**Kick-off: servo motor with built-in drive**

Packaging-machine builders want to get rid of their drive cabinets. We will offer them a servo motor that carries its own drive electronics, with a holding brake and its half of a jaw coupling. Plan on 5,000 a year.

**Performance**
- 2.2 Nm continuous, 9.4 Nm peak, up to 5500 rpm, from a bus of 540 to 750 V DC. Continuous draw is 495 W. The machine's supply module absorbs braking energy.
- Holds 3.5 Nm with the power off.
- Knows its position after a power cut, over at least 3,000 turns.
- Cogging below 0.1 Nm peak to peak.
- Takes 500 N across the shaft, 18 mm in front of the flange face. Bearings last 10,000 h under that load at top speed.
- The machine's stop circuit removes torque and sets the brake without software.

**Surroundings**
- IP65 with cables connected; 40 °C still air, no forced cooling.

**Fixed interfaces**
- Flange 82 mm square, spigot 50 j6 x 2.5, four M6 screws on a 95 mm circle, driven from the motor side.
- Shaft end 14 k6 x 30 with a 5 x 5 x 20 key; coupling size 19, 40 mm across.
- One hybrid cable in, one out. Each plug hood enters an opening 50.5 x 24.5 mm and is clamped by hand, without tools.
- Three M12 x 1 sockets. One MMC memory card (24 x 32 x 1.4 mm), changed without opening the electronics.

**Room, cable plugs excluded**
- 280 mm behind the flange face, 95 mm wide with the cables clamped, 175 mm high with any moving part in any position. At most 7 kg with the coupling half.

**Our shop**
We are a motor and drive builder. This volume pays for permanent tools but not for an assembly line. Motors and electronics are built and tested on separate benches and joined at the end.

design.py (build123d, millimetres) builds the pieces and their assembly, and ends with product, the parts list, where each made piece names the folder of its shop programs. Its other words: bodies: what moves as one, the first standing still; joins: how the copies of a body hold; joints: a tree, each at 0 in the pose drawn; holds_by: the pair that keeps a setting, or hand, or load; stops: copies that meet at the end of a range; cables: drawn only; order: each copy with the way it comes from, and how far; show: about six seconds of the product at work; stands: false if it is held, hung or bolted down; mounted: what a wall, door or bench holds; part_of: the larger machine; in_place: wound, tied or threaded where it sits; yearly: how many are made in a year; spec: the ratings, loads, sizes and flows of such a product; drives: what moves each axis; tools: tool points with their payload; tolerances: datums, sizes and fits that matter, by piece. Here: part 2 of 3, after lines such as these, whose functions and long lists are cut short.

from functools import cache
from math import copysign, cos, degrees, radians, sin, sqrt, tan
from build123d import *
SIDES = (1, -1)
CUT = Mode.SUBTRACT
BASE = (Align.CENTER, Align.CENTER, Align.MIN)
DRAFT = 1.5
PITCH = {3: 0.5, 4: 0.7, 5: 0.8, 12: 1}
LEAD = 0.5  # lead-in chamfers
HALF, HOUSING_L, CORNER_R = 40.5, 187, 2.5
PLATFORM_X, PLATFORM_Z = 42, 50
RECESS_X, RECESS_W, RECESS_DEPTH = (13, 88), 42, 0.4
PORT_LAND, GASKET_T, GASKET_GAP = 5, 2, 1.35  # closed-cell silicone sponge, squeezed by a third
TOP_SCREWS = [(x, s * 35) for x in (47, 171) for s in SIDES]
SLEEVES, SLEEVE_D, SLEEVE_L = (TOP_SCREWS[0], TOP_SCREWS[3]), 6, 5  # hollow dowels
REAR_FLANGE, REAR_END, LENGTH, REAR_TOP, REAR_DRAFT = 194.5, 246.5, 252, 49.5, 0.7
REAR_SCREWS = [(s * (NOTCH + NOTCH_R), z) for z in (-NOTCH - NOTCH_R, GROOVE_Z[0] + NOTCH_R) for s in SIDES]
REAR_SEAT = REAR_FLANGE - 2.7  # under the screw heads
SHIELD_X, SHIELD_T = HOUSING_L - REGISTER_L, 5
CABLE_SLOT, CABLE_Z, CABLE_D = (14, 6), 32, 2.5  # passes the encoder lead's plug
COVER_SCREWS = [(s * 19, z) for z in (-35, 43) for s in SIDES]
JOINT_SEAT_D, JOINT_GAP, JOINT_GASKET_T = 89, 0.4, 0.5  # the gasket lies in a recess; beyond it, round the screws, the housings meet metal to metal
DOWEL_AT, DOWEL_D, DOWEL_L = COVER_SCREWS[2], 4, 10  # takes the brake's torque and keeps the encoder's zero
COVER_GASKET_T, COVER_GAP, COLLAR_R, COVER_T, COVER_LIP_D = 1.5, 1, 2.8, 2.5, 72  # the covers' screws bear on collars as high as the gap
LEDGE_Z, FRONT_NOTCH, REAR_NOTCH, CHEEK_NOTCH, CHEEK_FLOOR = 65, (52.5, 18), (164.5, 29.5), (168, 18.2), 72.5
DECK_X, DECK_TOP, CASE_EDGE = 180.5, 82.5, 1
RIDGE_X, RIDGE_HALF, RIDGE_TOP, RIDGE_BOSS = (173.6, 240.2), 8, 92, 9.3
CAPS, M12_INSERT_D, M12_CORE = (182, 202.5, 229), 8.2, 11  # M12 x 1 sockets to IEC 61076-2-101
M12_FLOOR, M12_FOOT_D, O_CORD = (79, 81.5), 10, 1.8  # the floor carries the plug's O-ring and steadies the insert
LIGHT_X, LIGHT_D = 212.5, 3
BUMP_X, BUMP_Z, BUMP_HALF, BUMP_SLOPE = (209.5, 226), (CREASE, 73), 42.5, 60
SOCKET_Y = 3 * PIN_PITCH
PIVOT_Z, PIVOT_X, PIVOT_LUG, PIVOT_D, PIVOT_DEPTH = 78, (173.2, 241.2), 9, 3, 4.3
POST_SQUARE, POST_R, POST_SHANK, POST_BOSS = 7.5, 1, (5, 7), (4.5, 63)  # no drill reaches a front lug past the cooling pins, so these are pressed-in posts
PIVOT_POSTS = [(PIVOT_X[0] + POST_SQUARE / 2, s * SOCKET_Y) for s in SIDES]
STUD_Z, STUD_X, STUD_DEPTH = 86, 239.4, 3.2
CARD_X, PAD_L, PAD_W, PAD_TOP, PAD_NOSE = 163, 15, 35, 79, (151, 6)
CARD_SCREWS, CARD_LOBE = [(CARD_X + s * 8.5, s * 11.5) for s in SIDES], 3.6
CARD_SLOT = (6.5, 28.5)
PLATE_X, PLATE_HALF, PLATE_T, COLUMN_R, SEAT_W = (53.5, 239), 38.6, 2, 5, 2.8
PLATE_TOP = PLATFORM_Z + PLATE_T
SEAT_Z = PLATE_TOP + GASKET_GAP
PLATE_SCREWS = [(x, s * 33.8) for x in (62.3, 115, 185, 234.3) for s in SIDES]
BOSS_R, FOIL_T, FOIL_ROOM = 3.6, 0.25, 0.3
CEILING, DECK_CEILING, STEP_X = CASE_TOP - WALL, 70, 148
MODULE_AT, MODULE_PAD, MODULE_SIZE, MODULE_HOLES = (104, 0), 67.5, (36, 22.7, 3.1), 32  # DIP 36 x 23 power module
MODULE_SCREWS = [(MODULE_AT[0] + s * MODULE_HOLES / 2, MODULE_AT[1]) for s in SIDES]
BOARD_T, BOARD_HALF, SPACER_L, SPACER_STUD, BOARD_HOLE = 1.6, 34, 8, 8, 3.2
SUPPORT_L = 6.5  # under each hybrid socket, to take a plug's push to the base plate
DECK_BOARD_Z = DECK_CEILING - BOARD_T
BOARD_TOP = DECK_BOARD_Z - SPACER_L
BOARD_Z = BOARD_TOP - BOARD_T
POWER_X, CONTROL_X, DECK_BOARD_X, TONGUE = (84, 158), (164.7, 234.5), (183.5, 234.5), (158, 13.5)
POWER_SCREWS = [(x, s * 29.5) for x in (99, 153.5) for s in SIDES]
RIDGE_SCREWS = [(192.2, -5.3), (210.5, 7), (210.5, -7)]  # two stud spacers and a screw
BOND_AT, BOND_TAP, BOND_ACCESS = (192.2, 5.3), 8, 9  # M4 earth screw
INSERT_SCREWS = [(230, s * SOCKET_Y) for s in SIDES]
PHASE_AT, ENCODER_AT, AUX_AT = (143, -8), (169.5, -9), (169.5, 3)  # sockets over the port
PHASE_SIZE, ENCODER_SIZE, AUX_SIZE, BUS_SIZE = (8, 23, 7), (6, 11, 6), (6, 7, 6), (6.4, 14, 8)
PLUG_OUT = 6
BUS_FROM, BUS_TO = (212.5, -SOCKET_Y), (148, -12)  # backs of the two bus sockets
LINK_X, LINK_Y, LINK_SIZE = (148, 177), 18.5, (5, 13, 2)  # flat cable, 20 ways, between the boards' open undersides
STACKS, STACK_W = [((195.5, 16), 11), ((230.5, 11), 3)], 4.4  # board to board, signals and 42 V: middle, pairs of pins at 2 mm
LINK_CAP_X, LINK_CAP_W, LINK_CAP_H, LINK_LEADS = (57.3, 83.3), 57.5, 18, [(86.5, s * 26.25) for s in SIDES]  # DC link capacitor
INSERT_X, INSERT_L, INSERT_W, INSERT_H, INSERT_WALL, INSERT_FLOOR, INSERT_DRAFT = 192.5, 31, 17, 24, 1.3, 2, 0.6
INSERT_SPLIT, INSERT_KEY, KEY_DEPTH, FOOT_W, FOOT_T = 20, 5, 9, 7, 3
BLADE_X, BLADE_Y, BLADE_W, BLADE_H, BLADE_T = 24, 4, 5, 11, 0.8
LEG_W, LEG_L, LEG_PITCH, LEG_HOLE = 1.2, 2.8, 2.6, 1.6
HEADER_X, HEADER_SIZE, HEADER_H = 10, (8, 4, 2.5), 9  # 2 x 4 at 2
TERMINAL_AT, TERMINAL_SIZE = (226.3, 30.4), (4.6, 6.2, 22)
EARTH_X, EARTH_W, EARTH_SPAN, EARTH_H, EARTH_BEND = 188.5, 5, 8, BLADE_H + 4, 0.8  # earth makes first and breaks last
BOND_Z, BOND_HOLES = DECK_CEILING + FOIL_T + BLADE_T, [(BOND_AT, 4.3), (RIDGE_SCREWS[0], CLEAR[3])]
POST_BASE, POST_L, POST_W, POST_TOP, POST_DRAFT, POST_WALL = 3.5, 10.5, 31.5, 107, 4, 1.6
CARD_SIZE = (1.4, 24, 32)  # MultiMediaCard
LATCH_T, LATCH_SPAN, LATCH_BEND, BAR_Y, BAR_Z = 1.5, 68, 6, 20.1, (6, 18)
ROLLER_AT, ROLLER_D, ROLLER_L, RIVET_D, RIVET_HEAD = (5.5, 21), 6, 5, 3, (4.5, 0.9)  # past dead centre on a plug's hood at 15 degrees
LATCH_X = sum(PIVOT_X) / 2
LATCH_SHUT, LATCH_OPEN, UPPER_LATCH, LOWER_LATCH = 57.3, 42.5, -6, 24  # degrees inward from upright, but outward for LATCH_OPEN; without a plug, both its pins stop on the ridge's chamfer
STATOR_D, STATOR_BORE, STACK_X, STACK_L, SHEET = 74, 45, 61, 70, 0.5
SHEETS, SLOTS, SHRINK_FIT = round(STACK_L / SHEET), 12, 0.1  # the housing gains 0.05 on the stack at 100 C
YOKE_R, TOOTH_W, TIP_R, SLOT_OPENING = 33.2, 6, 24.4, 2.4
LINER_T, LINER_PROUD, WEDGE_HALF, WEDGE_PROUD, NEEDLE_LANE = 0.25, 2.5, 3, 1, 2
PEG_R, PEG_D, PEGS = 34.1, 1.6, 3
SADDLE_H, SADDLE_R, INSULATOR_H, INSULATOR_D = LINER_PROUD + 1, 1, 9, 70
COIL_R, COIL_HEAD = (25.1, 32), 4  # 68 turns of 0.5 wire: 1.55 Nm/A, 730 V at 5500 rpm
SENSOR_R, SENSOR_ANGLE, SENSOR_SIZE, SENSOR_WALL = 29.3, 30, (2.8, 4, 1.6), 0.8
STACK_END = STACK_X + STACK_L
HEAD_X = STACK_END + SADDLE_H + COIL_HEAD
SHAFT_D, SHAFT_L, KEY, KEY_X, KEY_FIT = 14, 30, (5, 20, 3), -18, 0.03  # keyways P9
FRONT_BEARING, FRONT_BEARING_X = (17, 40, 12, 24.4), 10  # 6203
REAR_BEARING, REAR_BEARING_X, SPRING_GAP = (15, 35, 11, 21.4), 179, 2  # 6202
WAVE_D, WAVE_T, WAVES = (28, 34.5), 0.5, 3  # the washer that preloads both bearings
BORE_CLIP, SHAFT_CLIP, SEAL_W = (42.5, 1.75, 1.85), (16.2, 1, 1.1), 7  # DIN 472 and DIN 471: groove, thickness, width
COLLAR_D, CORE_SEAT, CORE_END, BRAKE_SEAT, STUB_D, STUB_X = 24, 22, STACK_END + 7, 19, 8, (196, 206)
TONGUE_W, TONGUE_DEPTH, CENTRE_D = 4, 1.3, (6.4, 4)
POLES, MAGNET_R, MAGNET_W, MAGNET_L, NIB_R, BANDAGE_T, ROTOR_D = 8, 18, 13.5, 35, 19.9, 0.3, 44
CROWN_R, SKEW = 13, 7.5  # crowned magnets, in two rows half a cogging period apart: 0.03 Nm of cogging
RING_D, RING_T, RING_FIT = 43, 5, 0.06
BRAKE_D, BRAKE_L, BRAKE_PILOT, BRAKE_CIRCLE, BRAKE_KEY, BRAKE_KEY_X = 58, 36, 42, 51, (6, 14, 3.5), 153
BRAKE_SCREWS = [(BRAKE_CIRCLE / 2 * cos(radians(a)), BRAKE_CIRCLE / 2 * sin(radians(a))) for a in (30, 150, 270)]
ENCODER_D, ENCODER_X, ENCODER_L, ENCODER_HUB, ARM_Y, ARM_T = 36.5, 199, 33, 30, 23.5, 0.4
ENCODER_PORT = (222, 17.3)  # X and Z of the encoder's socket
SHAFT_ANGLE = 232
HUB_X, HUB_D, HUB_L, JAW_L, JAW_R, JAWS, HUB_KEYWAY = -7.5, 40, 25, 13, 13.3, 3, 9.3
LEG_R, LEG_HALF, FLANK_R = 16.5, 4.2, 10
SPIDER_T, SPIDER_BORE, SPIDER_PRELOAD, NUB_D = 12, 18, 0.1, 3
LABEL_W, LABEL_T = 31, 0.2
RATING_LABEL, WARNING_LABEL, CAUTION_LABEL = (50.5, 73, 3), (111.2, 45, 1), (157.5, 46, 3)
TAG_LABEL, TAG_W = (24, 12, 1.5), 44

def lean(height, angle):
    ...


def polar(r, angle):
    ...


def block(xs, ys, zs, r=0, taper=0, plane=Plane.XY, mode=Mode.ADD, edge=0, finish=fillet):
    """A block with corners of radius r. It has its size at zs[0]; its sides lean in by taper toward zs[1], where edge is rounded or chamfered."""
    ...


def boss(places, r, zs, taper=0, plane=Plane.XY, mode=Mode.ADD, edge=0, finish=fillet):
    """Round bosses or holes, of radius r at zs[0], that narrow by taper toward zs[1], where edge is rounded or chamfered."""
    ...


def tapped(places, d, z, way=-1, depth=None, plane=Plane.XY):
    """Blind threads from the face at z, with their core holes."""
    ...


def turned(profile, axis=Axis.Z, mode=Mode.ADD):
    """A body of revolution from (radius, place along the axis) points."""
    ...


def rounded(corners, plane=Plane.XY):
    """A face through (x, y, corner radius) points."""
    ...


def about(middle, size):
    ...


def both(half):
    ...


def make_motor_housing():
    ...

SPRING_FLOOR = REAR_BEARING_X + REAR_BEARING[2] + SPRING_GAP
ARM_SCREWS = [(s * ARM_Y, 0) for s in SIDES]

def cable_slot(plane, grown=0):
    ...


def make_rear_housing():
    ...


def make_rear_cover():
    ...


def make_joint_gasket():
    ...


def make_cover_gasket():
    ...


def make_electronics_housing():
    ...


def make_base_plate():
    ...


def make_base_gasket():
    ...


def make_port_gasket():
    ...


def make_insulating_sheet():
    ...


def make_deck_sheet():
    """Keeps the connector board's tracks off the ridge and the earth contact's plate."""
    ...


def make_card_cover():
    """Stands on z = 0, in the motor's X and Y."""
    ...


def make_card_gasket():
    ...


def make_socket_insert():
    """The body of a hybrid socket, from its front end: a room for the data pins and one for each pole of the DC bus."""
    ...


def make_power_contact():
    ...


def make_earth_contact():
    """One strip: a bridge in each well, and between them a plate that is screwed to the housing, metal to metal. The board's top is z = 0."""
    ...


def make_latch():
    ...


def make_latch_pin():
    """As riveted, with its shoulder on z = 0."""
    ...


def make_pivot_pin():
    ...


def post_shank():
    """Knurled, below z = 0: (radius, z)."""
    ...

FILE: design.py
def make_pivot_post():
    with BuildPart() as post:
        turned([(0, 0), *post_shank()])
        block(both(POST_SQUARE / 2), both(POST_SQUARE / 2), (0, DECK_TOP - CHEEK_FLOOR), POST_R)
        boss([(0, PIVOT_Z - CHEEK_FLOOR)], PIVOT_D / 2, both(POST_SQUARE), plane=Plane.YZ, mode=CUT)
    return post.part


def stud_profile():
    shank = PIVOT_D / 2 + 0.015  # pressed into a reamed hole
    return [(0, 11), (2.5, 11), (3, 10.5), (3, 7), (2, 7), (2, 5), (3.4, 5), (3.4, 0), (shank, 0), (shank, 0.6 - STUD_DEPTH), (shank - 0.3, 0.3 - STUD_DEPTH), (0, 0.3 - STUD_DEPTH)]


def make_locking_stud():
    with BuildPart() as stud:
        turned(stud_profile())
    return stud.part


def label(spec, width=LABEL_W):
    with BuildPart() as foil:
        block(both(spec[1] / 2), both(width / 2), (0, LABEL_T), spec[2])
    return foil.part


def make_rating_label():
    return label(RATING_LABEL)


def make_warning_label():
    return label(WARNING_LABEL)


def make_caution_label():
    return label(CAUTION_LABEL)


def make_tag_label():
    return label(TAG_LABEL, TAG_W)


# ---------------------------------------------------------------- boards: bare, on z = 0, in the motor's X and Y

def board_edge(xs, tongue=None):
    """A board's outline, clear of the housing's columns and bosses."""
    with BuildSketch() as edge:
        with Locations((sum(xs) / 2, 0)):
            RectangleRounded(xs[1] - xs[0], 2 * BOARD_HALF, 1)
        if tongue:
            with Locations(((tongue[0] + xs[0] + 2) / 2, 0)):
                RectangleRounded(xs[0] + 2 - tongue[0], 2 * tongue[1], 1)
        with Locations(PLATE_SCREWS):
            Circle(BOSS_R + 1, mode=CUT)
        with Locations(TOP_SCREWS[2:]):
            Circle(COLUMN_R + SEAT_W + 1.5, mode=CUT)
    return edge.sketch


def contact_holes():
    """Where the legs of the four power contacts, then of the earth contact, pass the connector board."""
    blades = [(INSERT_X + BLADE_X, s * SOCKET_Y + t * BLADE_Y) for s in SIDES for t in SIDES]
    earths = [(EARTH_X, s * (SOCKET_Y + (EARTH_SPAN - BLADE_T) / 2)) for s in SIDES]
    return [(x + leg * LEG_PITCH / 2, y) for x, y in blades + earths for leg in SIDES]


MODULE_ACCESS, LEAD_D, LEAD_HOLE = 6.5, 1.2, 1.5  # for the driver; the link capacitor's leads


def make_power_board():
    with BuildPart() as board:
        extrude(board_edge(POWER_X), BOARD_T)
        boss(POWER_SCREWS, BOARD_HOLE / 2, (0, BOARD_T), mode=CUT)
        boss(MODULE_SCREWS, MODULE_ACCESS / 2, (0, BOARD_T), mode=CUT)
        block((POWER_X[0], MODULE_SCREWS[1][0]), about(MODULE_AT[1], MODULE_ACCESS), (0, BOARD_T), mode=CUT)
        boss(LINK_LEADS, LEAD_HOLE / 2, (0, BOARD_T), mode=CUT)
    return board.part


def make_control_board():
    with BuildPart() as board:
        extrude(board_edge(CONTROL_X), BOARD_T)
        boss(RIDGE_SCREWS[:2] + INSERT_SCREWS, BOARD_HOLE / 2, (0, BOARD_T), mode=CUT)
    return board.part


def make_connector_board():
    with BuildPart() as board:
        extrude(board_edge(DECK_BOARD_X, TONGUE), BOARD_T)
        boss(RIDGE_SCREWS + INSERT_SCREWS, BOARD_HOLE / 2, (0, BOARD_T), mode=CUT)
        boss([(LIGHT_X, 0)], LIGHT_D / 2 + 0.2, (0, BOARD_T), mode=CUT)
        boss([BOND_AT], BOND_ACCESS / 2, (0, BOARD_T), mode=CUT)
        boss(contact_holes(), LEG_HOLE / 2, (0, BOARD_T), mode=CUT)
    return board.part


# ---------------------------------------------------------------- stator and rotor

def make_stator_lamination():
    with BuildPart() as lamination:
        with BuildSketch():
            Circle((STATOR_D + SHRINK_FIT) / 2)
            Circle(YOKE_R, mode=CUT)
            Circle(TIP_R)
            Circle(STATOR_BORE / 2, mode=CUT)
            with PolarLocations((TIP_R + YOKE_R) / 2, SLOTS):
                Rectangle(YOKE_R - TIP_R + 2, TOOTH_W)
            with PolarLocations(TIP_R - 1, SLOTS, 180 / SLOTS):
                Rectangle(4, SLOT_OPENING, mode=CUT)
            with PolarLocations(PEG_R, PEGS):
                Circle(PEG_D / 2 + 0.1, mode=CUT)
        extrude(amount=SHEET)
    return lamination.part


def make_slot_liner():
    def slot(inset):
        with BuildSketch() as room:
            Circle(YOKE_R - inset)
            Circle(TIP_R + inset, mode=CUT)
            for side in SIDES:
                normal = Vector(polar(1, side * (180 / SLOTS - 90)))
                split(bisect_by=Plane(normal * (TOOTH_W / 2 + inset), z_dir=normal))
        return room.sketch

    length = STACK_L + 2 * LINER_PROUD
    with BuildPart() as liner:
        extrude(slot(0), length)
        extrude(slot(LINER_T), length, mode=CUT)
        block((0, COIL_R[0]), both(SLOT_OPENING / 2), (0, length), mode=CUT)
    return liner.part


def make_slot_wedge():
    """Closes a slot, and its doubled fin parts the two phases in it up to beyond their heads."""
    zs, seat = both(STACK_L / 2 + SADDLE_H + COIL_HEAD + WEDGE_PROUD), TIP_R + LINER_T
    with BuildPart() as wedge:
        boss([(0, 0)], seat + LINER_T, zs)
        block((0, YOKE_R), both(WEDGE_HALF), zs, mode=Mode.INTERSECT)
        block((seat, YOKE_R - LINER_T - 0.05), both(LINER_T), zs)
        boss([(0, 0)], seat, zs, mode=CUT)
    return wedge.part


def make_end_insulator():
    half, bore = TOOTH_W / 2, STATOR_BORE / 2 + 0.4
    with BuildPart() as tooth:
        block((bore, COIL_R[0] - 0.2), both(half), (0, INSULATOR_H), 0, 1)
        extrude(rounded([(-half, 0, 0), (half, 0, 0), (half, SADDLE_H, SADDLE_R), (-half, SADDLE_H, SADDLE_R)], Plane.YZ.offset(bore + 1)), YOKE_R - bore - 0.5, dir=(1, 0, 0))
    with BuildPart() as insulator:
        turned([(YOKE_R + 0.05, 0), (INSULATOR_D / 2, 0), (INSULATOR_D / 2 - 0.15, INSULATOR_H), (YOKE_R + 0.2, INSULATOR_H)])
        with PolarLocations(0, SLOTS):
            add(tooth.part)
        boss([polar(PEG_R, k * 360 / PEGS) for k in range(PEGS)], PEG_D / 2, (0, -2), 2)
    return insulator.part


def make_coil():
    window = STACK_L + 2 * SADDLE_H
    with BuildPart() as coil:
        for r in COIL_R:
            with BuildSketch(Plane.YZ.offset(r)):
                RectangleRounded(2 * lean(r, 180 / SLOTS) - NEEDLE_LANE / cos(radians(180 / SLOTS)), window + 2 * COIL_HEAD, COIL_HEAD + 0.5)
        loft()
        block(both(TOOTH_W / 2 + LINER_T), both(window / 2), COIL_R, SADDLE_R, plane=Plane.YZ, mode=CUT)
    return coil.part


def make_sensor_sleeve():
    """Reinforced insulation between the winding and its thermistor."""
    width, length, high = SENSOR_SIZE
    with BuildPart() as sleeve:
        block(both(width / 2 + SENSOR_WALL), (-2 * length, length / 2 + SENSOR_WALL), (0, high + 2 * SENSOR_WALL), 0.5)
        block(both(width / 2), (-2 * length, length / 2), (SENSOR_WALL, SENSOR_WALL + high), mode=CUT)
    return sleeve.part


def shaft_steps():
    """(diameter, from, to) along the shaft, with the seats' fits."""
    shoulder = FRONT_BEARING_X + FRONT_BEARING[2]
    return [(SHAFT_D, -SHAFT_L, 0), (FRONT_BEARING[0] + 0.01, 0, shoulder), (COLLAR_D, shoulder, STACK_X - RING_T), (CORE_SEAT, STACK_X - RING_T, CORE_END),
            (BRAKE_SEAT - 0.04, CORE_END, REAR_BEARING_X), (REAR_BEARING[0] + 0.01, REAR_BEARING_X, STUB_X[0]), (STUB_D - 0.02, *STUB_X)]


def shaft_profile():
    """(radius, z), with a lead-in on each seat at the end that its part comes from."""
    points = []
    for d, start, end in shaft_steps():
        if d == COLLAR_D:
            points += [(d / 2, start), (d / 2, end)]
        elif start < STACK_X - RING_T:
            points += [(d / 2 - LEAD, start), (d / 2, start + 2 * LEAD), (d / 2, end)]
        else:
            points += [(d / 2, start), (d / 2, end - 2 * LEAD), (d / 2 - LEAD, end)]
    return points


def keyways():
    """(middle, length, width, floor radius) for the hub's key, the core's tongues and the brake's key."""
    run = CORE_END + TONGUE_W - (STACK_X - RING_T + 1)
    return [(KEY_X, KEY[1], KEY[0] - KEY_FIT, SHAFT_D / 2 - KEY[2]), (CORE_END + TONGUE_W - run / 2, run, TONGUE_W, CORE_SEAT / 2 - TONGUE_DEPTH),
            (BRAKE_KEY_X, BRAKE_KEY[1], BRAKE_KEY[0] - KEY_FIT, BRAKE_SEAT / 2 - BRAKE_KEY[2])]


def make_shaft():
    with BuildPart() as shaft:
        turned([(0, -SHAFT_L), *shaft_profile(), (0, STUB_X[1])])
        groove = (FRONT_BEARING_X - SHAFT_CLIP[2], FRONT_BEARING_X)
        turned([(SHAFT_CLIP[0] / 2, groove[0]), (COLLAR_D, groove[0]), (COLLAR_D, groove[1]), (SHAFT_CLIP[0] / 2, groove[1])], mode=CUT)
        for middle, length, width, floor in keyways():
            with BuildSketch(Plane.YZ.offset(floor)):
                with Locations((0, middle)):
                    SlotOverall(length, width, rotation=90)
            extrude(amount=COLLAR_D, mode=CUT)
        tapped([(0, 0)], 5, -SHAFT_L, 1)  # centre thread to DIN 332
        tapped([(0, 0)], 3, STUB_X[1])
        boss([(0, 0)], CENTRE_D[0] / 2, (-SHAFT_L, -SHAFT_L + 2), 30, mode=CUT)
        boss([(0, 0)], CENTRE_D[1] / 2, (STUB_X[1], STUB_X[1] - 1.5), 30, mode=CUT)
    return shaft.part


def make_rotor_lamination():
    """Its tongue lies half the skew off a pole, so the rear half of the stack, laid the other way up, is stepped by the skew."""
    with BuildPart() as lamination:
        with BuildSketch():
            Circle(NIB_R)
            with PolarLocations(MAGNET_R + 2, POLES, SKEW / 2):
                Rectangle(4, MAGNET_W + 0.1, mode=CUT)
            Circle(CORE_SEAT / 2 + 0.03, mode=CUT)
            with Locations((CORE_SEAT / 2 - TONGUE_DEPTH + 0.2, 0)):
                Rectangle(2, TONGUE_W - 0.06, align=(Align.MIN, Align.CENTER))
        extrude(amount=SHEET)
    return lamination.part


def make_magnet():
    with BuildPart() as magnet:
        boss([(ROTOR_D / 2 - BANDAGE_T - CROWN_R, 0)], CROWN_R, (0, MAGNET_L))
        block((MAGNET_R, ROTOR_D), both(MAGNET_W / 2), (0, MAGNET_L), mode=Mode.INTERSECT)
    return magnet.part


def ring(bore, outside, height):
    with BuildPart() as part:
        Cylinder(outside / 2, height, align=BASE)
        Hole(bore / 2)
    return part.part


def make_bandage():
    return ring(ROTOR_D - 2 * BANDAGE_T, ROTOR_D, STACK_L)


def make_balance_ring():
    with BuildPart() as part:
        add(ring(CORE_SEAT - RING_FIT, RING_D, RING_T))
        chamfer(part.edges().filter_by(GeomType.CIRCLE), LEAD)
    return part.part


# ---------------------------------------------------------------- coupling

def flank_centres(angle):
    """Centres of the two arcs that bound the spider's leg at that angle."""
    return [tuple(Vector(LEG_R, side * (FLANK_R - LEG_HALF)).rotate(Axis.Z, angle))[:2] for side in SIDES]


LEG_ANGLES = [(k + 0.5) * 180 / JAWS for k in range(2 * JAWS)]


def spider_leg(angle, zs, grown=0, taper=0):
    first, second = flank_centres(angle)
    with BuildPart() as leg:
        boss([first], FLANK_R + grown, zs, taper)
        boss([second], FLANK_R + grown, zs, taper, mode=Mode.INTERSECT)
    return leg.part


def make_hub():
    """Its back is on z = 0 and its jaws point to -z; the keyway lies toward +x, between two jaws."""
    zs = (-HUB_L, -HUB_L - JAW_L)
    with BuildPart() as hub:
        turned([(SHAFT_D / 2 + LEAD, 0), (HUB_D / 2 - LEAD, 0), (HUB_D / 2, -LEAD), (HUB_D / 2, zs[1] + LEAD), (HUB_D / 2 - LEAD, zs[1]), (JAW_R + LEAD, zs[1]), (JAW_R, zs[1] + LEAD),
                (JAW_R, zs[0]), (SHAFT_D / 2 + 0.005, zs[0]), (SHAFT_D / 2 + 0.005, -LEAD)])
        add([spider_leg(angle, zs) for angle in LEG_ANGLES], mode=CUT)
        for k in range(JAWS):
            gap = [(0, 0, 0), *[(*polar(HUB_D, k * 360 / JAWS + side * 90 / JAWS), 0) for side in SIDES]]
            extrude(rounded(gap, Plane.XY.offset(zs[0])), JAW_L, dir=(0, 0, -1), mode=CUT)
        block((0, HUB_KEYWAY), both(KEY[0] / 2), (0, -HUB_L), mode=CUT)
        boss([(0, KEY_X - HUB_X)], 2.5, (0, HUB_D), plane=Plane.YZ, mode=CUT)
    return hub.part


def make_spider():
    """Its middle is on z = 0; the legs are crowned."""
    with BuildPart() as half:
        zs = (0, SPIDER_T / 2)
        add([spider_leg(angle, zs, SPIDER_PRELOAD, DRAFT) for angle in LEG_ANGLES])
        boss([(0, 0)], JAW_R - 0.3, zs, DRAFT)
        boss([(0, 0)], HUB_D / 2 - 0.1, zs, DRAFT, mode=Mode.INTERSECT)
        boss([(0, 0)], SPIDER_BORE / 2, zs, -DRAFT, mode=CUT)
    with BuildPart() as spider:
        add(half.part)
        mirror(about=Plane.XY)
        for side, angles in zip(SIDES, (LEG_ANGLES[::2], LEG_ANGLES[1::2])):
            boss([polar(LEG_R, a) for a in angles], NUB_D / 2, (side * SPIDER_T / 2, side * JAW_L - side * SPIDER_T / 2), 15)
    return spider.part


# ---------------------------------------------------------------- bought parts

def bearing_rings(bore, outside, width, split_d):
    with BuildPart() as outer:
        add(ring(split_d + 0.4, outside, width))
        chamfer(outer.edges().filter_by(GeomType.CIRCLE).sort_by(SortBy.RADIUS)[-2:], 0.3)
    return ring(bore, split_d, width), outer.part


def circlip(bore, outside, thickness):
    with BuildPart() as clip:
        add(ring(bore, outside, thickness))
        block((0, outside), both(bore / 12), (0, thickness), mode=CUT)
    return clip.part


def make_shaft_seal():
    bore, outside = FRONT_BEARING[0] / 2, FRONT_BEARING[1] / 2
    with BuildPart() as seal:
        turned([(outside + 0.1, 0), (outside + 0.1, SEAL_W - 1), (outside - 0.3, SEAL_W), (outside - 2, SEAL_W), (outside - 2, 2), (bore + 3, 2), (bore + 2.5, SEAL_W - 1),
                (bore + 0.6, SEAL_W - 1), (bore - 0.15, SEAL_W - 2), (bore + 1, 2), (bore + 0.3, 0)])
    return seal.part


def make_wave_spring():
    """Drawn 0.2 higher than the gap that it presses in."""
    rise = SPRING_GAP + 0.2 - WAVE_T
    with BuildLine() as rims:
        for d in WAVE_D:
            Spline(*[(*polar(d / 2, a), rise * (1 - cos(radians(WAVES * a))) / 2) for a in range(0, 360, 10)], periodic=True)
    with BuildPart() as spring:
        extrude(Face.make_surface_from_curves(*rims.edges()), amount=WAVE_T, dir=(0, 0, 1))
    return spring.part


def key(width, length):
    """DIN 6885 form A, lying along z with its underside on x = 0."""
    with BuildPart() as part:
        with BuildSketch(Plane.YZ):
            SlotOverall(length, width, rotation=90)
        extrude(amount=width)
    return part.part


def make_brake_body():
    """Counter plate, armature and magnet with its coil and springs; z = 0 is the face that is screwed down."""
    r, pilot, front = BRAKE_D / 2, BRAKE_PILOT / 2, -BRAKE_L
    with BuildPart() as body:
        turned([(pilot + LEAD, 0), (r, 0), (r, front + 15), (r - 1, front + 15), (r - 1, front + 4), (r, front + 4), (r, front), (16, front), (16, front + 4), (r - 4, front + 4),
                (r - 4, front + 11), (16, front + 11), (16, -2.5), (pilot, -2.5), (pilot, -LEAD)])
        boss(BRAKE_SCREWS, 2, (0, -9), mode=CUT)
    return body.part


def make_brake_disc():
    bore, front = BRAKE_SEAT / 2, -BRAKE_L
    with BuildPart() as disc:
        turned([(bore + LEAD, front + 1), (15.5, front + 1), (15.5, front + 4.2), (24, front + 4.2), (24, front + 10.8), (15.5, front + 10.8), (15.5, front + 15), (bore, front + 15), (bore, front + 1 + LEAD)])
        block((0, bore + BRAKE_KEY[0] - BRAKE_KEY[2] + 0.3), both(BRAKE_KEY[0] / 2 + 0.01), (front, front + 15), mode=CUT)
    return disc.part


def make_encoder_body():
    """With its spring arm, which lies on z = 0, and its socket."""
    with BuildPart() as body:
        with BuildSketch():
            SlotCenterToCenter(2 * ARM_Y, 8)
        extrude(amount=ARM_T)
        turned([(0, 0), (ENCODER_D / 2 - 4, 0), (ENCODER_D / 2 - 4, 2), (ENCODER_D / 2, 2), (ENCODER_D / 2, ENCODER_L - 1), (ENCODER_D / 2 - 1, ENCODER_L), (0, ENCODER_L)])
        Hole(6.1)
        add(Plane((0, ENCODER_PORT[1], ENCODER_PORT[0] - ENCODER_X), (0, 0, 1), (0, 1, 0)) * socket(ENCODER_SIZE))
        boss(ARM_SCREWS, 1.6, (0, ARM_T), mode=CUT)
    return body.part


def make_encoder_shaft():
    depth = STUB_X[1] - STUB_X[0] + 0.5
    with BuildPart() as part:
        turned([(STUB_D / 2 + 0.3, 0), (6, 0), (6, ENCODER_HUB), (1.7, ENCODER_HUB), (1.7, depth), (STUB_D / 2, depth), (STUB_D / 2, 0.3)])
    return part.part


def make_power_module():
    """Its cooling face is on z = 0."""
    length, width, high = MODULE_SIZE
    with BuildPart() as module:
        block(both(length / 2), both(width / 2), (0, -high), 1)
        for side in SIDES:
            block(both(length / 2 - 1.5), (side * width / 2, side * (width / 2 + 3)), (-high + 0.2, -high + 0.7))
            block(both(length / 2 - 1.5), (side * (width / 2 + 2.5), side * (width / 2 + 3)), (-high + 0.2, BOARD_TOP - MODULE_PAD))
        boss([(s * MODULE_HOLES / 2, 0) for s in SIDES], 1.6, (0, -high), mode=CUT)
    return module.part


def socket(size):
    """A shrouded header on z = 0, keyed by a rib."""
    length, width, high = size
    with BuildPart() as shroud:
        block(both(length / 2), both(width / 2), (0, high))
        block(both(length / 2 - 0.8), both(width / 2 - 0.8), (1.5, high), mode=CUT)
        block((length / 2 - 1.6, length / 2), both(0.6), (0, high))
    return shroud.part


def plug(size):
    """The plug for that header, as it sits in it."""
    length, width, high = size
    with BuildPart() as body:
        block(both(length / 2 - 0.82), both(width / 2 - 0.78), (1.5, high + 0.2))
        block((length / 2 - 1.7, length / 2), both(0.7), (0, high + 0.2), mode=CUT)
        block(both(length / 2 - 0.3), both(width / 2 - 0.3), (high + 0.2, high + PLUG_OUT), 0.6)
    return body.part


def brick(size, r=0):
    with BuildPart() as part:
        block(both(size[0] / 2), both(size[1] / 2), (0, size[2]), r)
    return part.part


def make_data_header():
    with BuildPart() as header:
        add(brick(HEADER_SIZE))
        with GridLocations(2, 2, 4, 2):
            Box(0.5, 0.5, HEADER_H, align=BASE)
    return header.part


def make_supply_terminal():
    with BuildPart() as terminal:
        add(brick(TERMINAL_SIZE, 0.5))
        boss([(0, s * 1.27) for s in SIDES], 0.9, (TERMINAL_SIZE[2], TERMINAL_SIZE[2] - 8), mode=CUT)
    return terminal.part


def make_m12_insert():
    high = RIDGE_TOP - DECK_CEILING - 1
    with BuildPart() as insert:
        Cylinder(M12_INSERT_D / 2, high, align=BASE)
        Cylinder(M12_FOOT_D / 2, M12_FLOOR[0] - DECK_CEILING, align=BASE)
        boss([(0, 0)] + [polar(2.5, 45 + 90 * k) for k in range(4)], 0.6, (high, high - 7), mode=CUT)
    return insert.part


def make_cap():
    with BuildPart() as cap:
        turned([(0, 3.5), (6.4, 3.5), (7, 2.9), (7, 0), (6, 0), (6, -5.5), (5.4, -6), (4.4, -6), (4.4, -0.5), (0, -0.5)])
        block(both(4.5), both(0.6), (3.5, 2), mode=CUT)
    return cap.part


def make_light_pipe():
    with BuildPart() as pipe:
        turned([(0, 1), (1.5, 1), (2, 0.5), (2, 0), (LIGHT_D / 2 - 0.03, 0), (LIGHT_D / 2 - 0.03, BOARD_TOP + 2 - RIDGE_TOP), (0, BOARD_TOP + 2 - RIDGE_TOP)])
    return pipe.part


def make_card_holder():
    with BuildPart() as holder:
        add(brick((CARD_SLOT[0] - 2, CARD_SLOT[1] - 2, 10)))
        block(both(CARD_SIZE[0] / 2 - 0.02), both(CARD_SIZE[1] / 2 + 0.02), (2.5, 10), mode=CUT)  # its contacts press on the card
    return holder.part


def stack_half(pairs, zs):
    with BuildPart() as half:
        block(both(pairs), both(STACK_W / 2), zs)
    return half.part


def make_link_capacitor():
    """It lies against the housing's ceiling, and its leads are bent down into the power board."""
    middle, (x, _) = CEILING - LINK_CAP_H / 2, LINK_LEADS[0]
    with BuildPart() as capacitor:
        block(LINK_CAP_X, both(LINK_CAP_W / 2), (CEILING - LINK_CAP_H, CEILING), 2)
        boss([(y, middle) for _, y in LINK_LEADS], LEAD_D / 2, (LINK_CAP_X[1] - 1, x), plane=Plane.YZ)
        boss(LINK_LEADS, LEAD_D / 2, (middle + LEAD_D / 2 + 0.1, BOARD_Z - 1))
    return capacitor.part


def make_cable_bush():
    with BuildPart() as bush:
        extrude(cable_slot(Plane.XY, 0.2), SHIELD_T + 1)
        Hole(CABLE_D / 2 + 0.1)
        block(both(0.05), (0, CABLE_SLOT[1]), (0, SHIELD_T + 1), mode=CUT)
    return bush.part


def o_ring(bore):
    return Torus((bore + O_CORD) / 2, O_CORD / 2)

def make_dowel():
    r = DOWEL_D / 2
    with BuildPart() as dowel:
        turned([(0, 0), (r - 0.4, 0), (r, 0.4), (r, DOWEL_L - 0.4), (r - 0.4, DOWEL_L), (0, DOWEL_L)])
    return dowel.part


def spacer(length, stud):
    """A hexagon M3 spacer on z = 0, tapped through, or with a stud on top."""
    with BuildPart() as part:
        with BuildSketch():
            RegularPolygon(2.5, 6, major_radius=False)
        extrude(amount=length)
        boss([(0, 0)], 1.5, (0, 5 if stud else length), mode=CUT)
        if stud:
            boss([(0, 0)], 1.5, (length, length + stud))
    return part.part


def screw(d, length, head):
    """head: "cap" ISO 4762, "pan" ISO 7045, "sunk" ISO 10642 or "set" ISO 4026."""
    r = d / 2
    cap_r, (pan_r, pan_h) = {3: 2.75, 4: 3.5}.get(d, r), (4, 3.1) if d == 4 else (2.8, 2.4)
    top = {"cap": [(0, d), (cap_r - 0.3, d), (cap_r, d - 0.3), (cap_r, 0), (r, 0)], "pan": [(0, pan_h), (0.6 * pan_r, pan_h), (pan_r, 0.45 * pan_h), (pan_r, 0), (r, 0)],
           "sunk": [(0, 0), (3.36, 0), (r, -1.86)], "set": [(0, 0), (r, 0)]}[head]
    with BuildPart() as part:
        turned([*top, (r, 0.12 * d - length), (0.76 * r, -length), (0, -length)])
        with BuildSketch(Plane.XY.offset(top[0][1])):
            if head == "pan":
                Rectangle(3, 0.7)
                Rectangle(0.7, 3)
            else:
                RegularPolygon({"cap": (d + 2) / 4, "sunk": 1, "set": d / 4}[head], 6, major_radius=False)
        extrude(amount=-0.45 * d, mode=CUT)
    return part.part


# ---------------------------------------------------------------- places

LYING = Location(Plane((0, 0, BUMP_HALF), x_dir=(0, 1, 0), z_dir=(-1, 0, 0)))


def at(x, y, z):
    return LYING * Pos(x, y, z)


def under(x, y, z):
    """For what hangs, or is screwed in from below."""
    return at(x, y, z) * Rot(180, 0, 0)


def axial(x, y=0, z=0, angle=0):
    """For pieces whose own Z points rearward."""
    return at(x, y, z) * Location(Plane.YZ) * Rot(0, 0, angle)


def forward(x, y=0, z=0, angle=0):
    return axial(x, y, z, angle) * Rot(180, 0, 0)


def turning(x, angle=0):
    return axial(x, angle=SHAFT_ANGLE + angle)


def latch_place(side, shut):
    return at(LATCH_X, side * SOCKET_Y, PIVOT_Z) * Rot(0, 0, 90 - 90 * side) * Rot(shut, 0, 0)


def label_place(spec, depth=0):
    return at(spec[0], depth - HALF, 0) * Rot(90, 0, 0)


LATCHES = [latch_place(-1, UPPER_LATCH), latch_place(1, LOWER_LATCH)]
BUS_PLACES = [at(*BUS_FROM, DECK_BOARD_Z - BUS_SIZE[0] / 2) * Rot(0, -90, 0), at(*BUS_TO, BOARD_TOP + BUS_SIZE[0] / 2) * Rot(0, 90, 0)]
SENSOR_PLACE = axial(HEAD_X, *polar(SENSOR_R, SENSOR_ANGLE), SENSOR_ANGLE) * Pos(0, SENSOR_SIZE[1] / 2, 0)
SEAL_X = FRONT_BEARING_X - BORE_CLIP[1] - SEAL_W

if __name__ == "__main__":
    stator_lamination, rotor_lamination, insulator, liner = make_stator_lamination(), make_rotor_lamination(), make_end_insulator(), make_slot_liner()
    coil, magnet, balance_ring, latch, latch_pin, pivot_pin = make_coil(), make_magnet(), make_balance_ring(), make_latch(), make_latch_pin(), make_pivot_pin()
    insert, blade, header, terminal, wedge, post = make_socket_insert(), make_power_contact(), make_data_header(), make_supply_terminal(), make_slot_wedge(), make_pivot_post()
    m12_insert, cap, sleeve, bus_socket, bus_plug, link_socket = make_m12_insert(), make_cap(), ring(4.3, SLEEVE_D - 0.05, SLEEVE_L), socket(BUS_SIZE), plug(BUS_SIZE), brick(LINK_SIZE)
    front_inner, front_outer = bearing_rings(*FRONT_BEARING)
    rear_inner, rear_outer = bearing_rings(*REAR_BEARING)
    m4x25, m4x12, m3x5, m3x8, m3x10 = screw(4, 25, "cap"), screw(4, 12, "cap"), screw(3, 5, "pan"), screw(3, 8, "pan"), screw(3, 10, "pan")
    sunk8, sunk10, stud_spacer, plain_spacer, support = screw(3, 8, "sunk"), screw(3, 10, "sunk"), spacer(SPACER_L, SPACER_STUD), spacer(SPACER_L, 0), spacer(SUPPORT_L, 5)
    assembly = Compound(children=[
        LYING * make_motor_housing(),  # Motor housing-1
        LYING * make_rear_housing(),  # Rear housing-1
        LYING * make_rear_cover(),  # Rear cover-1
        LYING * make_cover_gasket(),  # Cover gasket-1
        axial(HOUSING_L - JOINT_GAP) * make_joint_gasket(),  # Joint gasket-1
        axial(HOUSING_L - DOWEL_L / 2, *DOWEL_AT) * make_dowel(),  # Dowel-1
        *[axial(REAR_SEAT, *p) * m4x12 for p in REAR_SCREWS],  # Housing screw
        *[axial(LENGTH, *p) * sunk10 for p in COVER_SCREWS],  # Cover screw
        *[axial(STACK_X + k * SHEET) * stator_lamination for k in range(SHEETS)],  # Stator lamination
        *[axial(STACK_X - LINER_PROUD, angle=(k + 0.5) * 360 / SLOTS) * liner for k in range(SLOTS)],  # Slot liner
        *[axial(STACK_X + STACK_L / 2, angle=(k + 0.5) * 360 / SLOTS) * wedge for k in range(SLOTS)],  # Slot wedge
        forward(STACK_X) * insulator,  # End insulator-1
        axial(STACK_END) * insulator,  # End insulator-2
        *[axial(STACK_X + STACK_L / 2, angle=k * 360 / SLOTS) * coil for k in range(SLOTS)],  # Coil
        SENSOR_PLACE * make_sensor_sleeve(),  # Sensor sleeve-1
        SENSOR_PLACE * Pos(0, 0, SENSOR_WALL) * brick(SENSOR_SIZE),  # Thermistor-1
        turning(0) * make_shaft(),  # Shaft-1
        *[turning(STACK_X + (k + flip) * SHEET) * Rot(180 * flip, 0, 0) * rotor_lamination for k in range(SHEETS) for flip in [k >= SHEETS // 2]],  # Rotor lamination
        *[turning(x, k * 360 / POLES + s * SKEW / 2) * magnet for x, s in zip((STACK_X, STACK_X + MAGNET_L), SIDES) for k in range(POLES)],  # Magnet
        turning(STACK_X) * make_bandage(),  # Bandage-1
        *[turning(x) * balance_ring for x in (STACK_X - RING_T, STACK_END)],  # Balance ring
        turning(FRONT_BEARING_X) * front_inner,  # Front bearing inner ring-1
        axial(FRONT_BEARING_X) * front_outer,  # Front bearing outer ring-1
        turning(REAR_BEARING_X) * rear_inner,  # Rear bearing inner ring-1
        axial(REAR_BEARING_X) * rear_outer,  # Rear bearing outer ring-1
        axial(FRONT_BEARING_X - BORE_CLIP[1]) * circlip(35, BORE_CLIP[0], BORE_CLIP[1]),  # Bore circlip-1
        turning(FRONT_BEARING_X - SHAFT_CLIP[1]) * circlip(SHAFT_CLIP[0], 20.5, SHAFT_CLIP[1]),  # Shaft circlip-1
        axial(SEAL_X) * make_shaft_seal(),  # Shaft seal-1
        forward(SPRING_FLOOR) * make_wave_spring(),  # Wave spring-1
        axial(SHIELD_X, 0, CABLE_Z) * make_cable_bush(),  # Cable bush-1
        turning(BRAKE_KEY_X) * Pos(keyways()[2][3], 0, 0) * key(*BRAKE_KEY[:2]),  # Brake key-1
        axial(SHIELD_X) * make_brake_body(),  # Brake magnet-1
        turning(SHIELD_X) * make_brake_disc(),  # Brake disc-1
        *[axial(SHIELD_X + SHIELD_T, *p) * m4x12 for p in BRAKE_SCREWS],  # Brake screw
        axial(ENCODER_X) * make_encoder_body(),  # Encoder body-1
        turning(STUB_X[0]) * make_encoder_shaft(),  # Encoder shaft-1
        turning(STUB_X[0] + ENCODER_HUB) * screw(3, 25, "cap"),  # Encoder screw-1
        *[axial(ENCODER_X + ARM_T, *p) * m3x5 for p in ARM_SCREWS],  # Arm screw
        turning(KEY_X) * Pos(keyways()[0][3], 0, 0) * key(*KEY[:2]),  # Hub key-1
        turning(HUB_X) * make_hub(),  # Coupling hub-1
        turning(KEY_X) * Pos(keyways()[0][3] + KEY[0] + 10, 0, 0) * Rot(0, 90, 0) * screw(5, 10, "set"),  # Set screw-1
        turning(HUB_X - HUB_L - JAW_L + SPIDER_T / 2) * make_spider(),  # Spider-1
        LYING * make_electronics_housing(),  # Electronics housing-1
        at(0, 0, PLATFORM_Z) * make_base_plate(),  # Base plate-1
        at(0, 0, SEAT_Z - (GASKET_GAP + GASKET_T) / 2) * make_base_gasket(),  # Base gasket-1
        at(0, 0, PLATFORM_Z - (GASKET_GAP + GASKET_T) / 2) * make_port_gasket(),  # Port gasket-1
        at(0, 0, PLATE_TOP) * make_insulating_sheet(),  # Insulating sheet-1
        at(0, 0, DECK_CEILING) * make_deck_sheet(),  # Deck sheet-1
        *[under(*p, PLATFORM_Z) * sunk8 for p in PLATE_SCREWS],  # Plate screw
        *[at(*p, PLATFORM_Z - SLEEVE_L / 2) * sleeve for p in SLEEVES],  # Hollow dowel
        *[at(*p, LEDGE_Z) * ring(4.3, 9, 0.8) for p in TOP_SCREWS],  # Top washer
        *[at(*p, LEDGE_Z + 0.8) * m4x25 for p in TOP_SCREWS],  # Top screw
        at(0, 0, BOARD_Z) * make_power_board(),  # Power board-1
        at(*MODULE_AT, MODULE_PAD) * make_power_module(),  # Power module-1
        *[under(*p, MODULE_PAD - MODULE_SIZE[2]) * m3x8 for p in MODULE_SCREWS],  # Module screw
        *[under(*p, BOARD_Z) * m3x8 for p in POWER_SCREWS],  # Power board screw
        LYING * make_link_capacitor(),  # Link capacitor-1
        at(0, 0, BOARD_Z) * make_control_board(),  # Control board-1
        *[under(*p, BOARD_Z) * m3x5 for p in RIDGE_SCREWS[:2]],  # Control board screw
        *[at(*p, BOARD_Z - SUPPORT_L) * support for p in INSERT_SCREWS],  # Support spacer
        *[at(*p, BOARD_TOP) * stud_spacer for p in RIDGE_SCREWS[:2]],  # Stud spacer
        under(*RIDGE_SCREWS[2], DECK_BOARD_Z) * m3x8,  # Connector board screw-1
        *[at(*p, BOARD_TOP) * plain_spacer for p in INSERT_SCREWS],  # Spacer
        at(0, 0, DECK_BOARD_Z) * make_connector_board(),  # Connector board-1
        under(*PHASE_AT, BOARD_Z) * socket(PHASE_SIZE),  # Phase socket-1
        under(*PHASE_AT, BOARD_Z) * plug(PHASE_SIZE),  # Phase plug-1
        under(*ENCODER_AT, BOARD_Z) * socket(ENCODER_SIZE),  # Encoder socket-1
        *[place * plug(ENCODER_SIZE) for place in (under(*ENCODER_AT, BOARD_Z), at(ENCODER_PORT[0], 0, ENCODER_PORT[1]))],  # Encoder plug
        under(*AUX_AT, BOARD_Z) * socket(AUX_SIZE),  # Brake socket-1
        under(*AUX_AT, BOARD_Z) * plug(AUX_SIZE),  # Brake plug-1
        *[place * bus_socket for place in BUS_PLACES],  # Bus socket
        *[place * bus_plug for place in BUS_PLACES],  # Bus plug
        *[under(x, LINK_Y, BOARD_Z) * link_socket for x in LINK_X],  # Flat cable socket
        at(*STACKS[0][0], BOARD_TOP) * stack_half(STACKS[0][1], (0, SPACER_L - 2)),  # Stacking socket-1
        at(*STACKS[0][0], BOARD_TOP) * stack_half(STACKS[0][1], (SPACER_L - 2, SPACER_L)),  # Stacking header-1
        at(*STACKS[1][0], BOARD_TOP) * stack_half(STACKS[1][1], (0, SPACER_L - 2)),  # Supply socket-1
        at(*STACKS[1][0], BOARD_TOP) * stack_half(STACKS[1][1], (SPACER_L - 2, SPACER_L)),  # Supply header-1
        *[at(INSERT_X, s * SOCKET_Y, DECK_CEILING) * insert for s in SIDES],  # Socket insert
        *[at(*p, DECK_CEILING + FOOT_T) * m3x8 for p in INSERT_SCREWS],  # Insert screw
        *[at(INSERT_X + BLADE_X, s * SOCKET_Y + t * BLADE_Y, DECK_CEILING) * blade for s in SIDES for t in SIDES],  # Power contact
        at(EARTH_X, 0, DECK_CEILING) * make_earth_contact(),  # Earth contact-1
        under(*BOND_AT, BOND_Z - BLADE_T) * ring(4.3, 8, 0.5),  # Earth washer-1
        under(*BOND_AT, BOND_Z - BLADE_T - 0.5) * screw(4, 8, "pan"),  # Earth screw-1
        *[at(INSERT_X + HEADER_X, s * SOCKET_Y, DECK_CEILING) * header for s in SIDES],  # Data header
        *[at(TERMINAL_AT[0], s * TERMINAL_AT[1], DECK_CEILING) * terminal for s in SIDES],  # Supply terminal
        *[at(x, 0, DECK_CEILING) * m12_insert for x in CAPS],  # M12 insert
        *[at(x, 0, M12_FLOOR[1] + O_CORD / 2) * o_ring(8) for x in CAPS],  # Socket seal
        *[at(x, 0, RIDGE_TOP) * Rot(0, 0, angle) * cap for x, angle in zip(CAPS, (90, 0, 45))],  # Cap
        at(LIGHT_X, 0, RIDGE_TOP) * make_light_pipe(),  # Light pipe-1
        at(CARD_X, 0, DECK_CEILING) * make_card_holder(),  # Card holder-1
        at(CARD_X, 0, DECK_CEILING + 2.5) * brick(CARD_SIZE),  # Memory card-1
        at(0, 0, PAD_TOP) * make_card_gasket(),  # Card gasket-1
        at(0, 0, PAD_TOP + COVER_GAP) * make_card_cover(),  # Card cover-1
        *[at(*p, PAD_TOP + COVER_GAP + POST_BASE + 1) * m3x10 for p in CARD_SCREWS],  # Card cover screw
        *[place * latch for place in LATCHES],  # Latch
        *[place * Pos(s * LATCH_SPAN / 2, *ROLLER_AT) * Rot(0, -90 * s, 0) * latch_pin for place in LATCHES for s in SIDES],  # Latch pin
        *[at(*p, CHEEK_FLOOR) * post for p in PIVOT_POSTS[::-1]],  # Pivot post
        *[place * Pos(s * LATCH_SPAN / 2, 0, 0) * Rot(0, 90 * s, 0) * pivot_pin for place in LATCHES for s in SIDES],  # Pivot pin
        *[place * Pos(s * (LATCH_SPAN / 2 + LATCH_T), 0, 0) * Rot(0, 90 * s, 0) * ring(4.3, 9, 0.5) for place in LATCHES for s in SIDES],  # Friction washer
        axial(STUD_X, 0, STUD_Z) * make_locking_stud(),  # Locking stud-1
        label_place(RATING_LABEL, RECESS_DEPTH) * make_rating_label(),  # Rating label-1
        label_place(WARNING_LABEL) * make_warning_label(),  # Warning label-1
        label_place(CAUTION_LABEL) * make_caution_label(),  # Caution label-1
        at(TAG_LABEL[0], 0, HALF) * make_tag_label(),  # Tag label-1
    ])


# ---------------------------------------------------------------- product

def spot(x, y, z):
    return [-z, x, BUMP_HALF - y]


def way(x, y, z):
    return [-z, x, -y]


REAR, FRONT, TOP, UNDER, LABEL_SIDE = way(1, 0, 0), way(-1, 0, 0), way(0, 0, 1), way(0, 0, -1), way(0, -1, 0)
KEY_SIDE = way(0, *polar(1, SHAFT_ANGLE))


def copies(name, count, first=1):
    return [f"{name}-{k}" for k in range(first, first + count)]


def put(names, direction=None, travel=20):
    step = {"put": [names] if isinstance(names, str) else names}
    return {**step, "from": direction, "travel": travel} if direction else step


def made(name, material, finish, **more):
    return {name: {"folder": name.lower().replace(" ", "_"), "material": material, "finish": finish, **more}}


def bought(name, what, material=None, finish=None, grams=None, **more):
    extras = {"material": material, "finish": finish, "grams": grams}
    return {name: {"bought": what, **{k: v for k, v in extras.items() if v}, **more}}


def thread(male, d, start, end):
    return {"male": male, "d": d, "pitch": PITCH[d], "from": list(start), "to": list(end)}


def lead(d, colour, *points):
    """A wire through (point, direction) pairs of the motor's frame."""
    return {"d": d, "finish": f"{colour} plastic", "through": [["frame", spot(*p), way(*v)] for p, v in points]}


def round_head(x, r, angle):
    return (x, *polar(r, angle))


def along(x, r, angle, sense):
    """A point of a lead that runs round the axis, with its direction."""
    return round_head(x, r, angle), (0, *polar(1, angle + sense * 90))


def slack(xs, r, start, turn, end):
    """A service loop round the brake: out at xs[0] to the angle turn, and back at xs[1]."""
    sense, bend = copysign(1, turn - start), degrees(abs(xs[1] - xs[0]) / 2 / r)
    run = lambda first, last: [first + (last - first) * k / 4 for k in range(5)]
    return [*[along(xs[0], r, angle, sense) for angle in run(start, turn)], (round_head(sum(xs) / 2, r, turn + sense * bend), (copysign(1, xs[1] - xs[0]), 0, 0)),
            *[along(xs[1], r, angle, -sense) for angle in run(turn, end)]]


def jumper(start, end, radii, rise=2.6):
    """Sleeved magnet wire from one coil's head to another's, laid round over the heads between."""
    count = round(abs(end - start) / 15)
    between = [along(HEAD_X + rise, radii[0] + (radii[1] - radii[0]) * k / count, start + (end - start) * k / count, copysign(1, end - start)) for k in range(1, count)]
    return lead(1.4, "yellow", (round_head(HEAD_X, radii[0], start), (1, 0, 0)), *between, (round_head(HEAD_X, radii[1], end), (-1, 0, 0)))


def s_fold():
    """The flat cable, folded twice for the slack that plugging it in takes."""
    start, end, z = LINK_X[0] + LINK_SIZE[0] / 2, LINK_X[1] - LINK_SIZE[0] / 2, BOARD_Z - LINK_SIZE[2] / 2
    way_points = [(start, 0, 1, 0), (start + 10, 0, 1, 0), (start + 11.2, -1.2, 0, -1), (start + 10, -2.4, -1, 0), (start + 5, -2.4, -1, 0), (start + 3.8, -3.6, 0, -1),
                  (start + 5, -4.8, 1, 0), (start + 12, -4.8, 1, 0), (end, 0, 1, 0)]
    return lead(0.3, "white", *[((x, LINK_Y, z + drop), (dx, 0, dz)) for x, drop, dx, dz in way_points])


PAINT, BLACK, CASTING, STEEL_SHEET = "#1d1f22 paint", "black plastic", "aluminium A380", "electrical steel M400-50A"
FRONT_BEARING_TYPE, REAR_BEARING_TYPE = "ball bearing 6203-2RS C3, 17 x 40 x 12", "ball bearing 6202-2RS C3, 15 x 35 x 11"
BRAKE = "spring-applied holding brake, 4 Nm, 24 V 12 W, 58 x 36, bore 19"
ENCODER = "optical multi-turn absolute encoder, 128 sin/cos periods, 4096 turns, 8 V, 36 mm with spring arm"
STATOR, CORE, MAGNETS, COILS = copies("Stator lamination", SHEETS), copies("Rotor lamination", SHEETS), copies("Magnet", 2 * POLES), copies("Coil", SLOTS)
PHASE_ANGLES, JUMPER_R = (120, 90, 60), (25.9, 28.2, 30.5)
LOOP_X, LOOP_R, LOOP_ENDS = (HEAD_X + 7, HEAD_X + 18), (31, 33, 35), (112, 126, 140)  # slack to plug in the lifted electronics
ENCODER_LOOP, BUS_BOW = (SHIELD_X - 8, SHIELD_X - 23), (DECK_X - 2, -4)  # likewise
BRAKE_LOOP, PAIR, SENSOR_X = (AUX_AT[0] + 6, AUX_AT[0] - 6), 0.65, HEAD_X + SENSOR_WALL + SENSOR_SIZE[2] / 2  # PAIR: half the distance between two leads
PLUG_Z = BOARD_Z - PLUG_OUT - PHASE_SIZE[2]
SMALL_PLUG_Z = BOARD_Z - PLUG_OUT - AUX_SIZE[2]
BUS_PLUG = BUS_SIZE[2] + PLUG_OUT

product = {
    "name": "Integrated servo motor drive, 82 mm flange",
    "yearly": 5000,
    "pieces": {
        **made("Motor housing", CASTING, PAINT),
        **made("Rear housing", CASTING, PAINT),
        **made("Rear cover", CASTING, PAINT),
        **made("Electronics housing", CASTING, PAINT),
        **made("Base plate", "aluminium 5052-H32", "aluminium"),
        **made("Joint gasket", "rubber NBR", "black rubber"),
        **made("Cover gasket", "foam", "black rubber"),  # this and the next three: closed-cell silicone sponge
        **made("Base gasket", "foam", "black rubber"),
        **made("Port gasket", "foam", "black rubber"),
        **made("Card gasket", "foam", "black rubber"),
        **made("Insulating sheet", "PET", "white plastic"),
        **made("Deck sheet", "PET", "white plastic"),
        **made("Stator lamination", STEEL_SHEET, "steel"),
        **made("Rotor lamination", STEEL_SHEET, "steel"),
        **made("End insulator", "PA6-GF30 V0", BLACK),
        **made("Shaft", "steel C45", "steel"),
        **made("Balance ring", "brass C360", "brass"),
        **made("Coupling hub", "steel C45", "steel"),
        **made("Spider", "TPU", "#c8202c plastic"),
        **made("Power board", "FR4", "green"),
        **made("Control board", "FR4", "green"),
        **made("Connector board", "FR4", "green"),
        **made("Socket insert", "PBT-GF30 V0", "#232528 plastic"),
        **made("Power contact", "brass C260", "silver"),
        **made("Earth contact", "brass C260", "silver"),
        **made("Card cover", "PC V0", "#1d1f22 plastic"),
        **made("Latch", "stainless steel 304", "stainless steel"),
        **made("Latch pin", "stainless steel 304", "stainless steel", set=True),
        **made("Pivot pin", "stainless steel 304", "stainless steel"),
        **made("Pivot post", "cold-heading steel C10C", PAINT),
        **made("Locking stud", "stainless steel 303", "stainless steel"),
        **made("Rating label", "PET", "#e4e6e6 plastic"),
        **made("Warning label", "PET", "white plastic"),
        **made("Caution label", "PET", "white plastic"),
        **made("Tag label", "PET", "white plastic"),
        **bought("Slot liner", "aramid slot paper 0.25, creased", "card", "#e6d9b0 plastic", 0.4),
        **bought("Slot wedge", "aramid slot closure 0.25 with phase separator, creased", "card", "#e6d9b0 plastic", 0.4),
        **bought("Sensor sleeve", "sleeve of three wraps of aramid paper and polyimide, 4 kV, closed at one end", "card", "#e6d9b0 plastic", 0.1),
        **bought("Coil", "enamelled copper winding wire 0.5, class H: motor stator coil of 68 turns", "copper", "copper", 22),
        **bought("Thermistor", "winding temperature sensor KTY84", "PA6", BLACK, 0.05),
        **bought("Magnet", "NdFeB N42SH rotor magnet 35 x 13.5 x 3.7, crowned R13", "steel", "nickel", 11),
        **bought("Bandage", "glass fibre banding tape with epoxy", "fabric", "#c9c08a plastic", 5),
        **bought("Front bearing inner ring", FRONT_BEARING_TYPE, "steel", "steel"),  # both bearings are greased for life, and of clearance C3 for their pressed rings
        **bought("Front bearing outer ring", FRONT_BEARING_TYPE, "steel", "steel"),
        **bought("Rear bearing inner ring", REAR_BEARING_TYPE, "steel", "steel"),
        **bought("Rear bearing outer ring", REAR_BEARING_TYPE, "steel", "steel"),
        **bought("Bore circlip", "circlip DIN 472 40 x 1.75", "spring steel", "blackened steel", 5, flexible=True),
        **bought("Shaft circlip", "circlip DIN 471 17 x 1", "spring steel", "blackened steel", 1, flexible=True),
        **bought("Shaft seal", "radial shaft seal DIN 3760 A 17 x 40 x 7 FKM", "rubber FKM", "black rubber", 11),
        **bought("Cable bush", "split oval cable bush 14 x 6 x 6 for a 2.5 cable", "rubber NBR", "black rubber", 0.5),
        **bought("Socket seal", "ORING 8x1.8", "rubber FKM"),
        **bought("Dowel", "ISO2338 4x10"),
        **bought("Wave spring", "wave spring washer for a 35 mm bearing, 34.5 x 28 x 0.5, three waves, free height 3", "spring steel", "blackened steel", 1, flexible=True),
        **bought("Hub key", "parallel key DIN 6885 A 5 x 5 x 20", "steel C45", "steel", 4),
        **bought("Brake key", "parallel key DIN 6885 A 6 x 6 x 14", "steel C45", "steel", 4),
        **bought("Brake magnet", BRAKE, "steel", "zinc steel", 400, threads=[thread(False, 4, (*p, 0), (*p, -9)) for p in BRAKE_SCREWS]),
        **bought("Brake disc", BRAKE, "steel", "blackened steel", 60),
        **bought("Encoder body", ENCODER, "aluminium", "aluminium", 55),
        **bought("Encoder shaft", ENCODER, "stainless steel 303", "stainless steel", 20),
        **bought("Power module", "intelligent power module, six IGBTs with gate drivers, 1200 V 10 A, DIP 36 x 23", "bakelite", BLACK, 7),
        **bought("Link capacitor", "DC link film capacitor 6 uF 1100 V, 57.5 x 26 x 18", "PBT-GF30 V0", "#2b5fa8 plastic", 32),
        **bought("Phase socket", "board header, 3 poles at 7.62, 1000 V 12 A", "PA6", "white plastic", 2),
        **bought("Phase plug", "keyed crimp plug, 3 poles at 7.62, 1000 V 12 A", "PA6", "white plastic", 2),
        **bought("Encoder socket", "board header, 2 x 4 poles at 2", "PA6", "white plastic", 0.5),
        **bought("Encoder plug", "keyed crimp plug, 2 x 4 poles at 2", "PA6", "white plastic", 0.5),
        **bought("Brake socket", "board header, 2 x 2 poles at 2, 3 A", "PA6", "white plastic", 0.4),
        **bought("Brake plug", "keyed crimp plug, 2 x 2 poles at 2, 3 A", "PA6", "white plastic", 0.4),
        **bought("Bus socket", "angled board header, 2 poles at 8, 1000 V 12 A", "PA6", "white plastic", 1),
        **bought("Bus plug", "keyed crimp plug, 2 poles at 8, 1000 V 12 A", "PA6", "white plastic", 1),
        **bought("Flat cable socket", "flat cable connector, 20 ways at 0.5", "PA6", "white plastic", 0.3),
        **bought("Stacking socket", "board to board socket strip, 2 x 11 at 2", "PA6", BLACK, 1),
        **bought("Stacking header", "board to board pin strip, 2 x 11 at 2", "PA6", BLACK, 1),
        **bought("Supply socket", "board to board socket strip, 2 x 3 at 2", "PA6", BLACK, 0.3),
        **bought("Supply header", "board to board pin strip, 2 x 3 at 2", "PA6", BLACK, 0.3),
        **bought("Data header", "pin header 2 x 4 at 2, gold plated", "brass", "brass", 0.6),
        **bought("Supply terminal", "board connector, 2 poles, 60 V 12 A", "PA6", "#3fa45b plastic", 1),
        **bought("M12 insert", "M12 socket insert for boards, 5 poles", "PA6", BLACK, 2),
        **bought("Cap", "slotted cap M12 x 1 with its seal", "PA6", "#232528 plastic", 1, threads=[thread(True, 12, (0, 0, 0), (0, 0, -6))]),
        **bought("Light pipe", "light pipe with head 3 x 30", "PC", "clear", 0.3),
        **bought("Card holder", "upright MMC card connector", "PA6", BLACK, 2),
        **bought("Memory card", "MultiMediaCard 24 x 32 x 1.4", "PC", "#2b3f7a plastic", 1.5),
        **bought("Stud spacer", "hexagon spacer M3 x 8, male and female", "brass", "nickel", 1.4,
                 threads=[thread(False, 3, (0, 0, 0), (0, 0, 5)), thread(True, 3, (0, 0, SPACER_L), (0, 0, SPACER_L + SPACER_STUD))]),
        **bought("Support spacer", "hexagon spacer M3 x 6.5, male and female", "brass", "nickel", 1.1, threads=[thread(True, 3, (0, 0, SUPPORT_L), (0, 0, SUPPORT_L + 5))]),
        **bought("Spacer", "hexagon spacer M3 x 8, female", "brass", "nickel", 1, threads=[thread(False, 3, (0, 0, 0), (0, 0, SPACER_L))]),
        **bought("Hollow dowel", "hollow dowel 6 h11 x 4.3 x 5", "steel", "steel", 0.5),
        **bought("Earth washer", "serrated lock washer DIN 6798 A 4.3", "spring steel", "zinc steel", 0.15),
        # Every screw that is not marked dry goes in with medium thread locker, and the countersunk ones have a sealing coat under the head; they are listed plain
        **bought("Housing screw", "ISO4762 M4x12", finish="blackened steel"),
        **bought("Brake screw", "ISO4762 M4x12"),
        **bought("Top screw", "ISO4762 M4x25", finish="zinc steel"),
        **bought("Top washer", "ISO7089 M4", finish="zinc steel"),
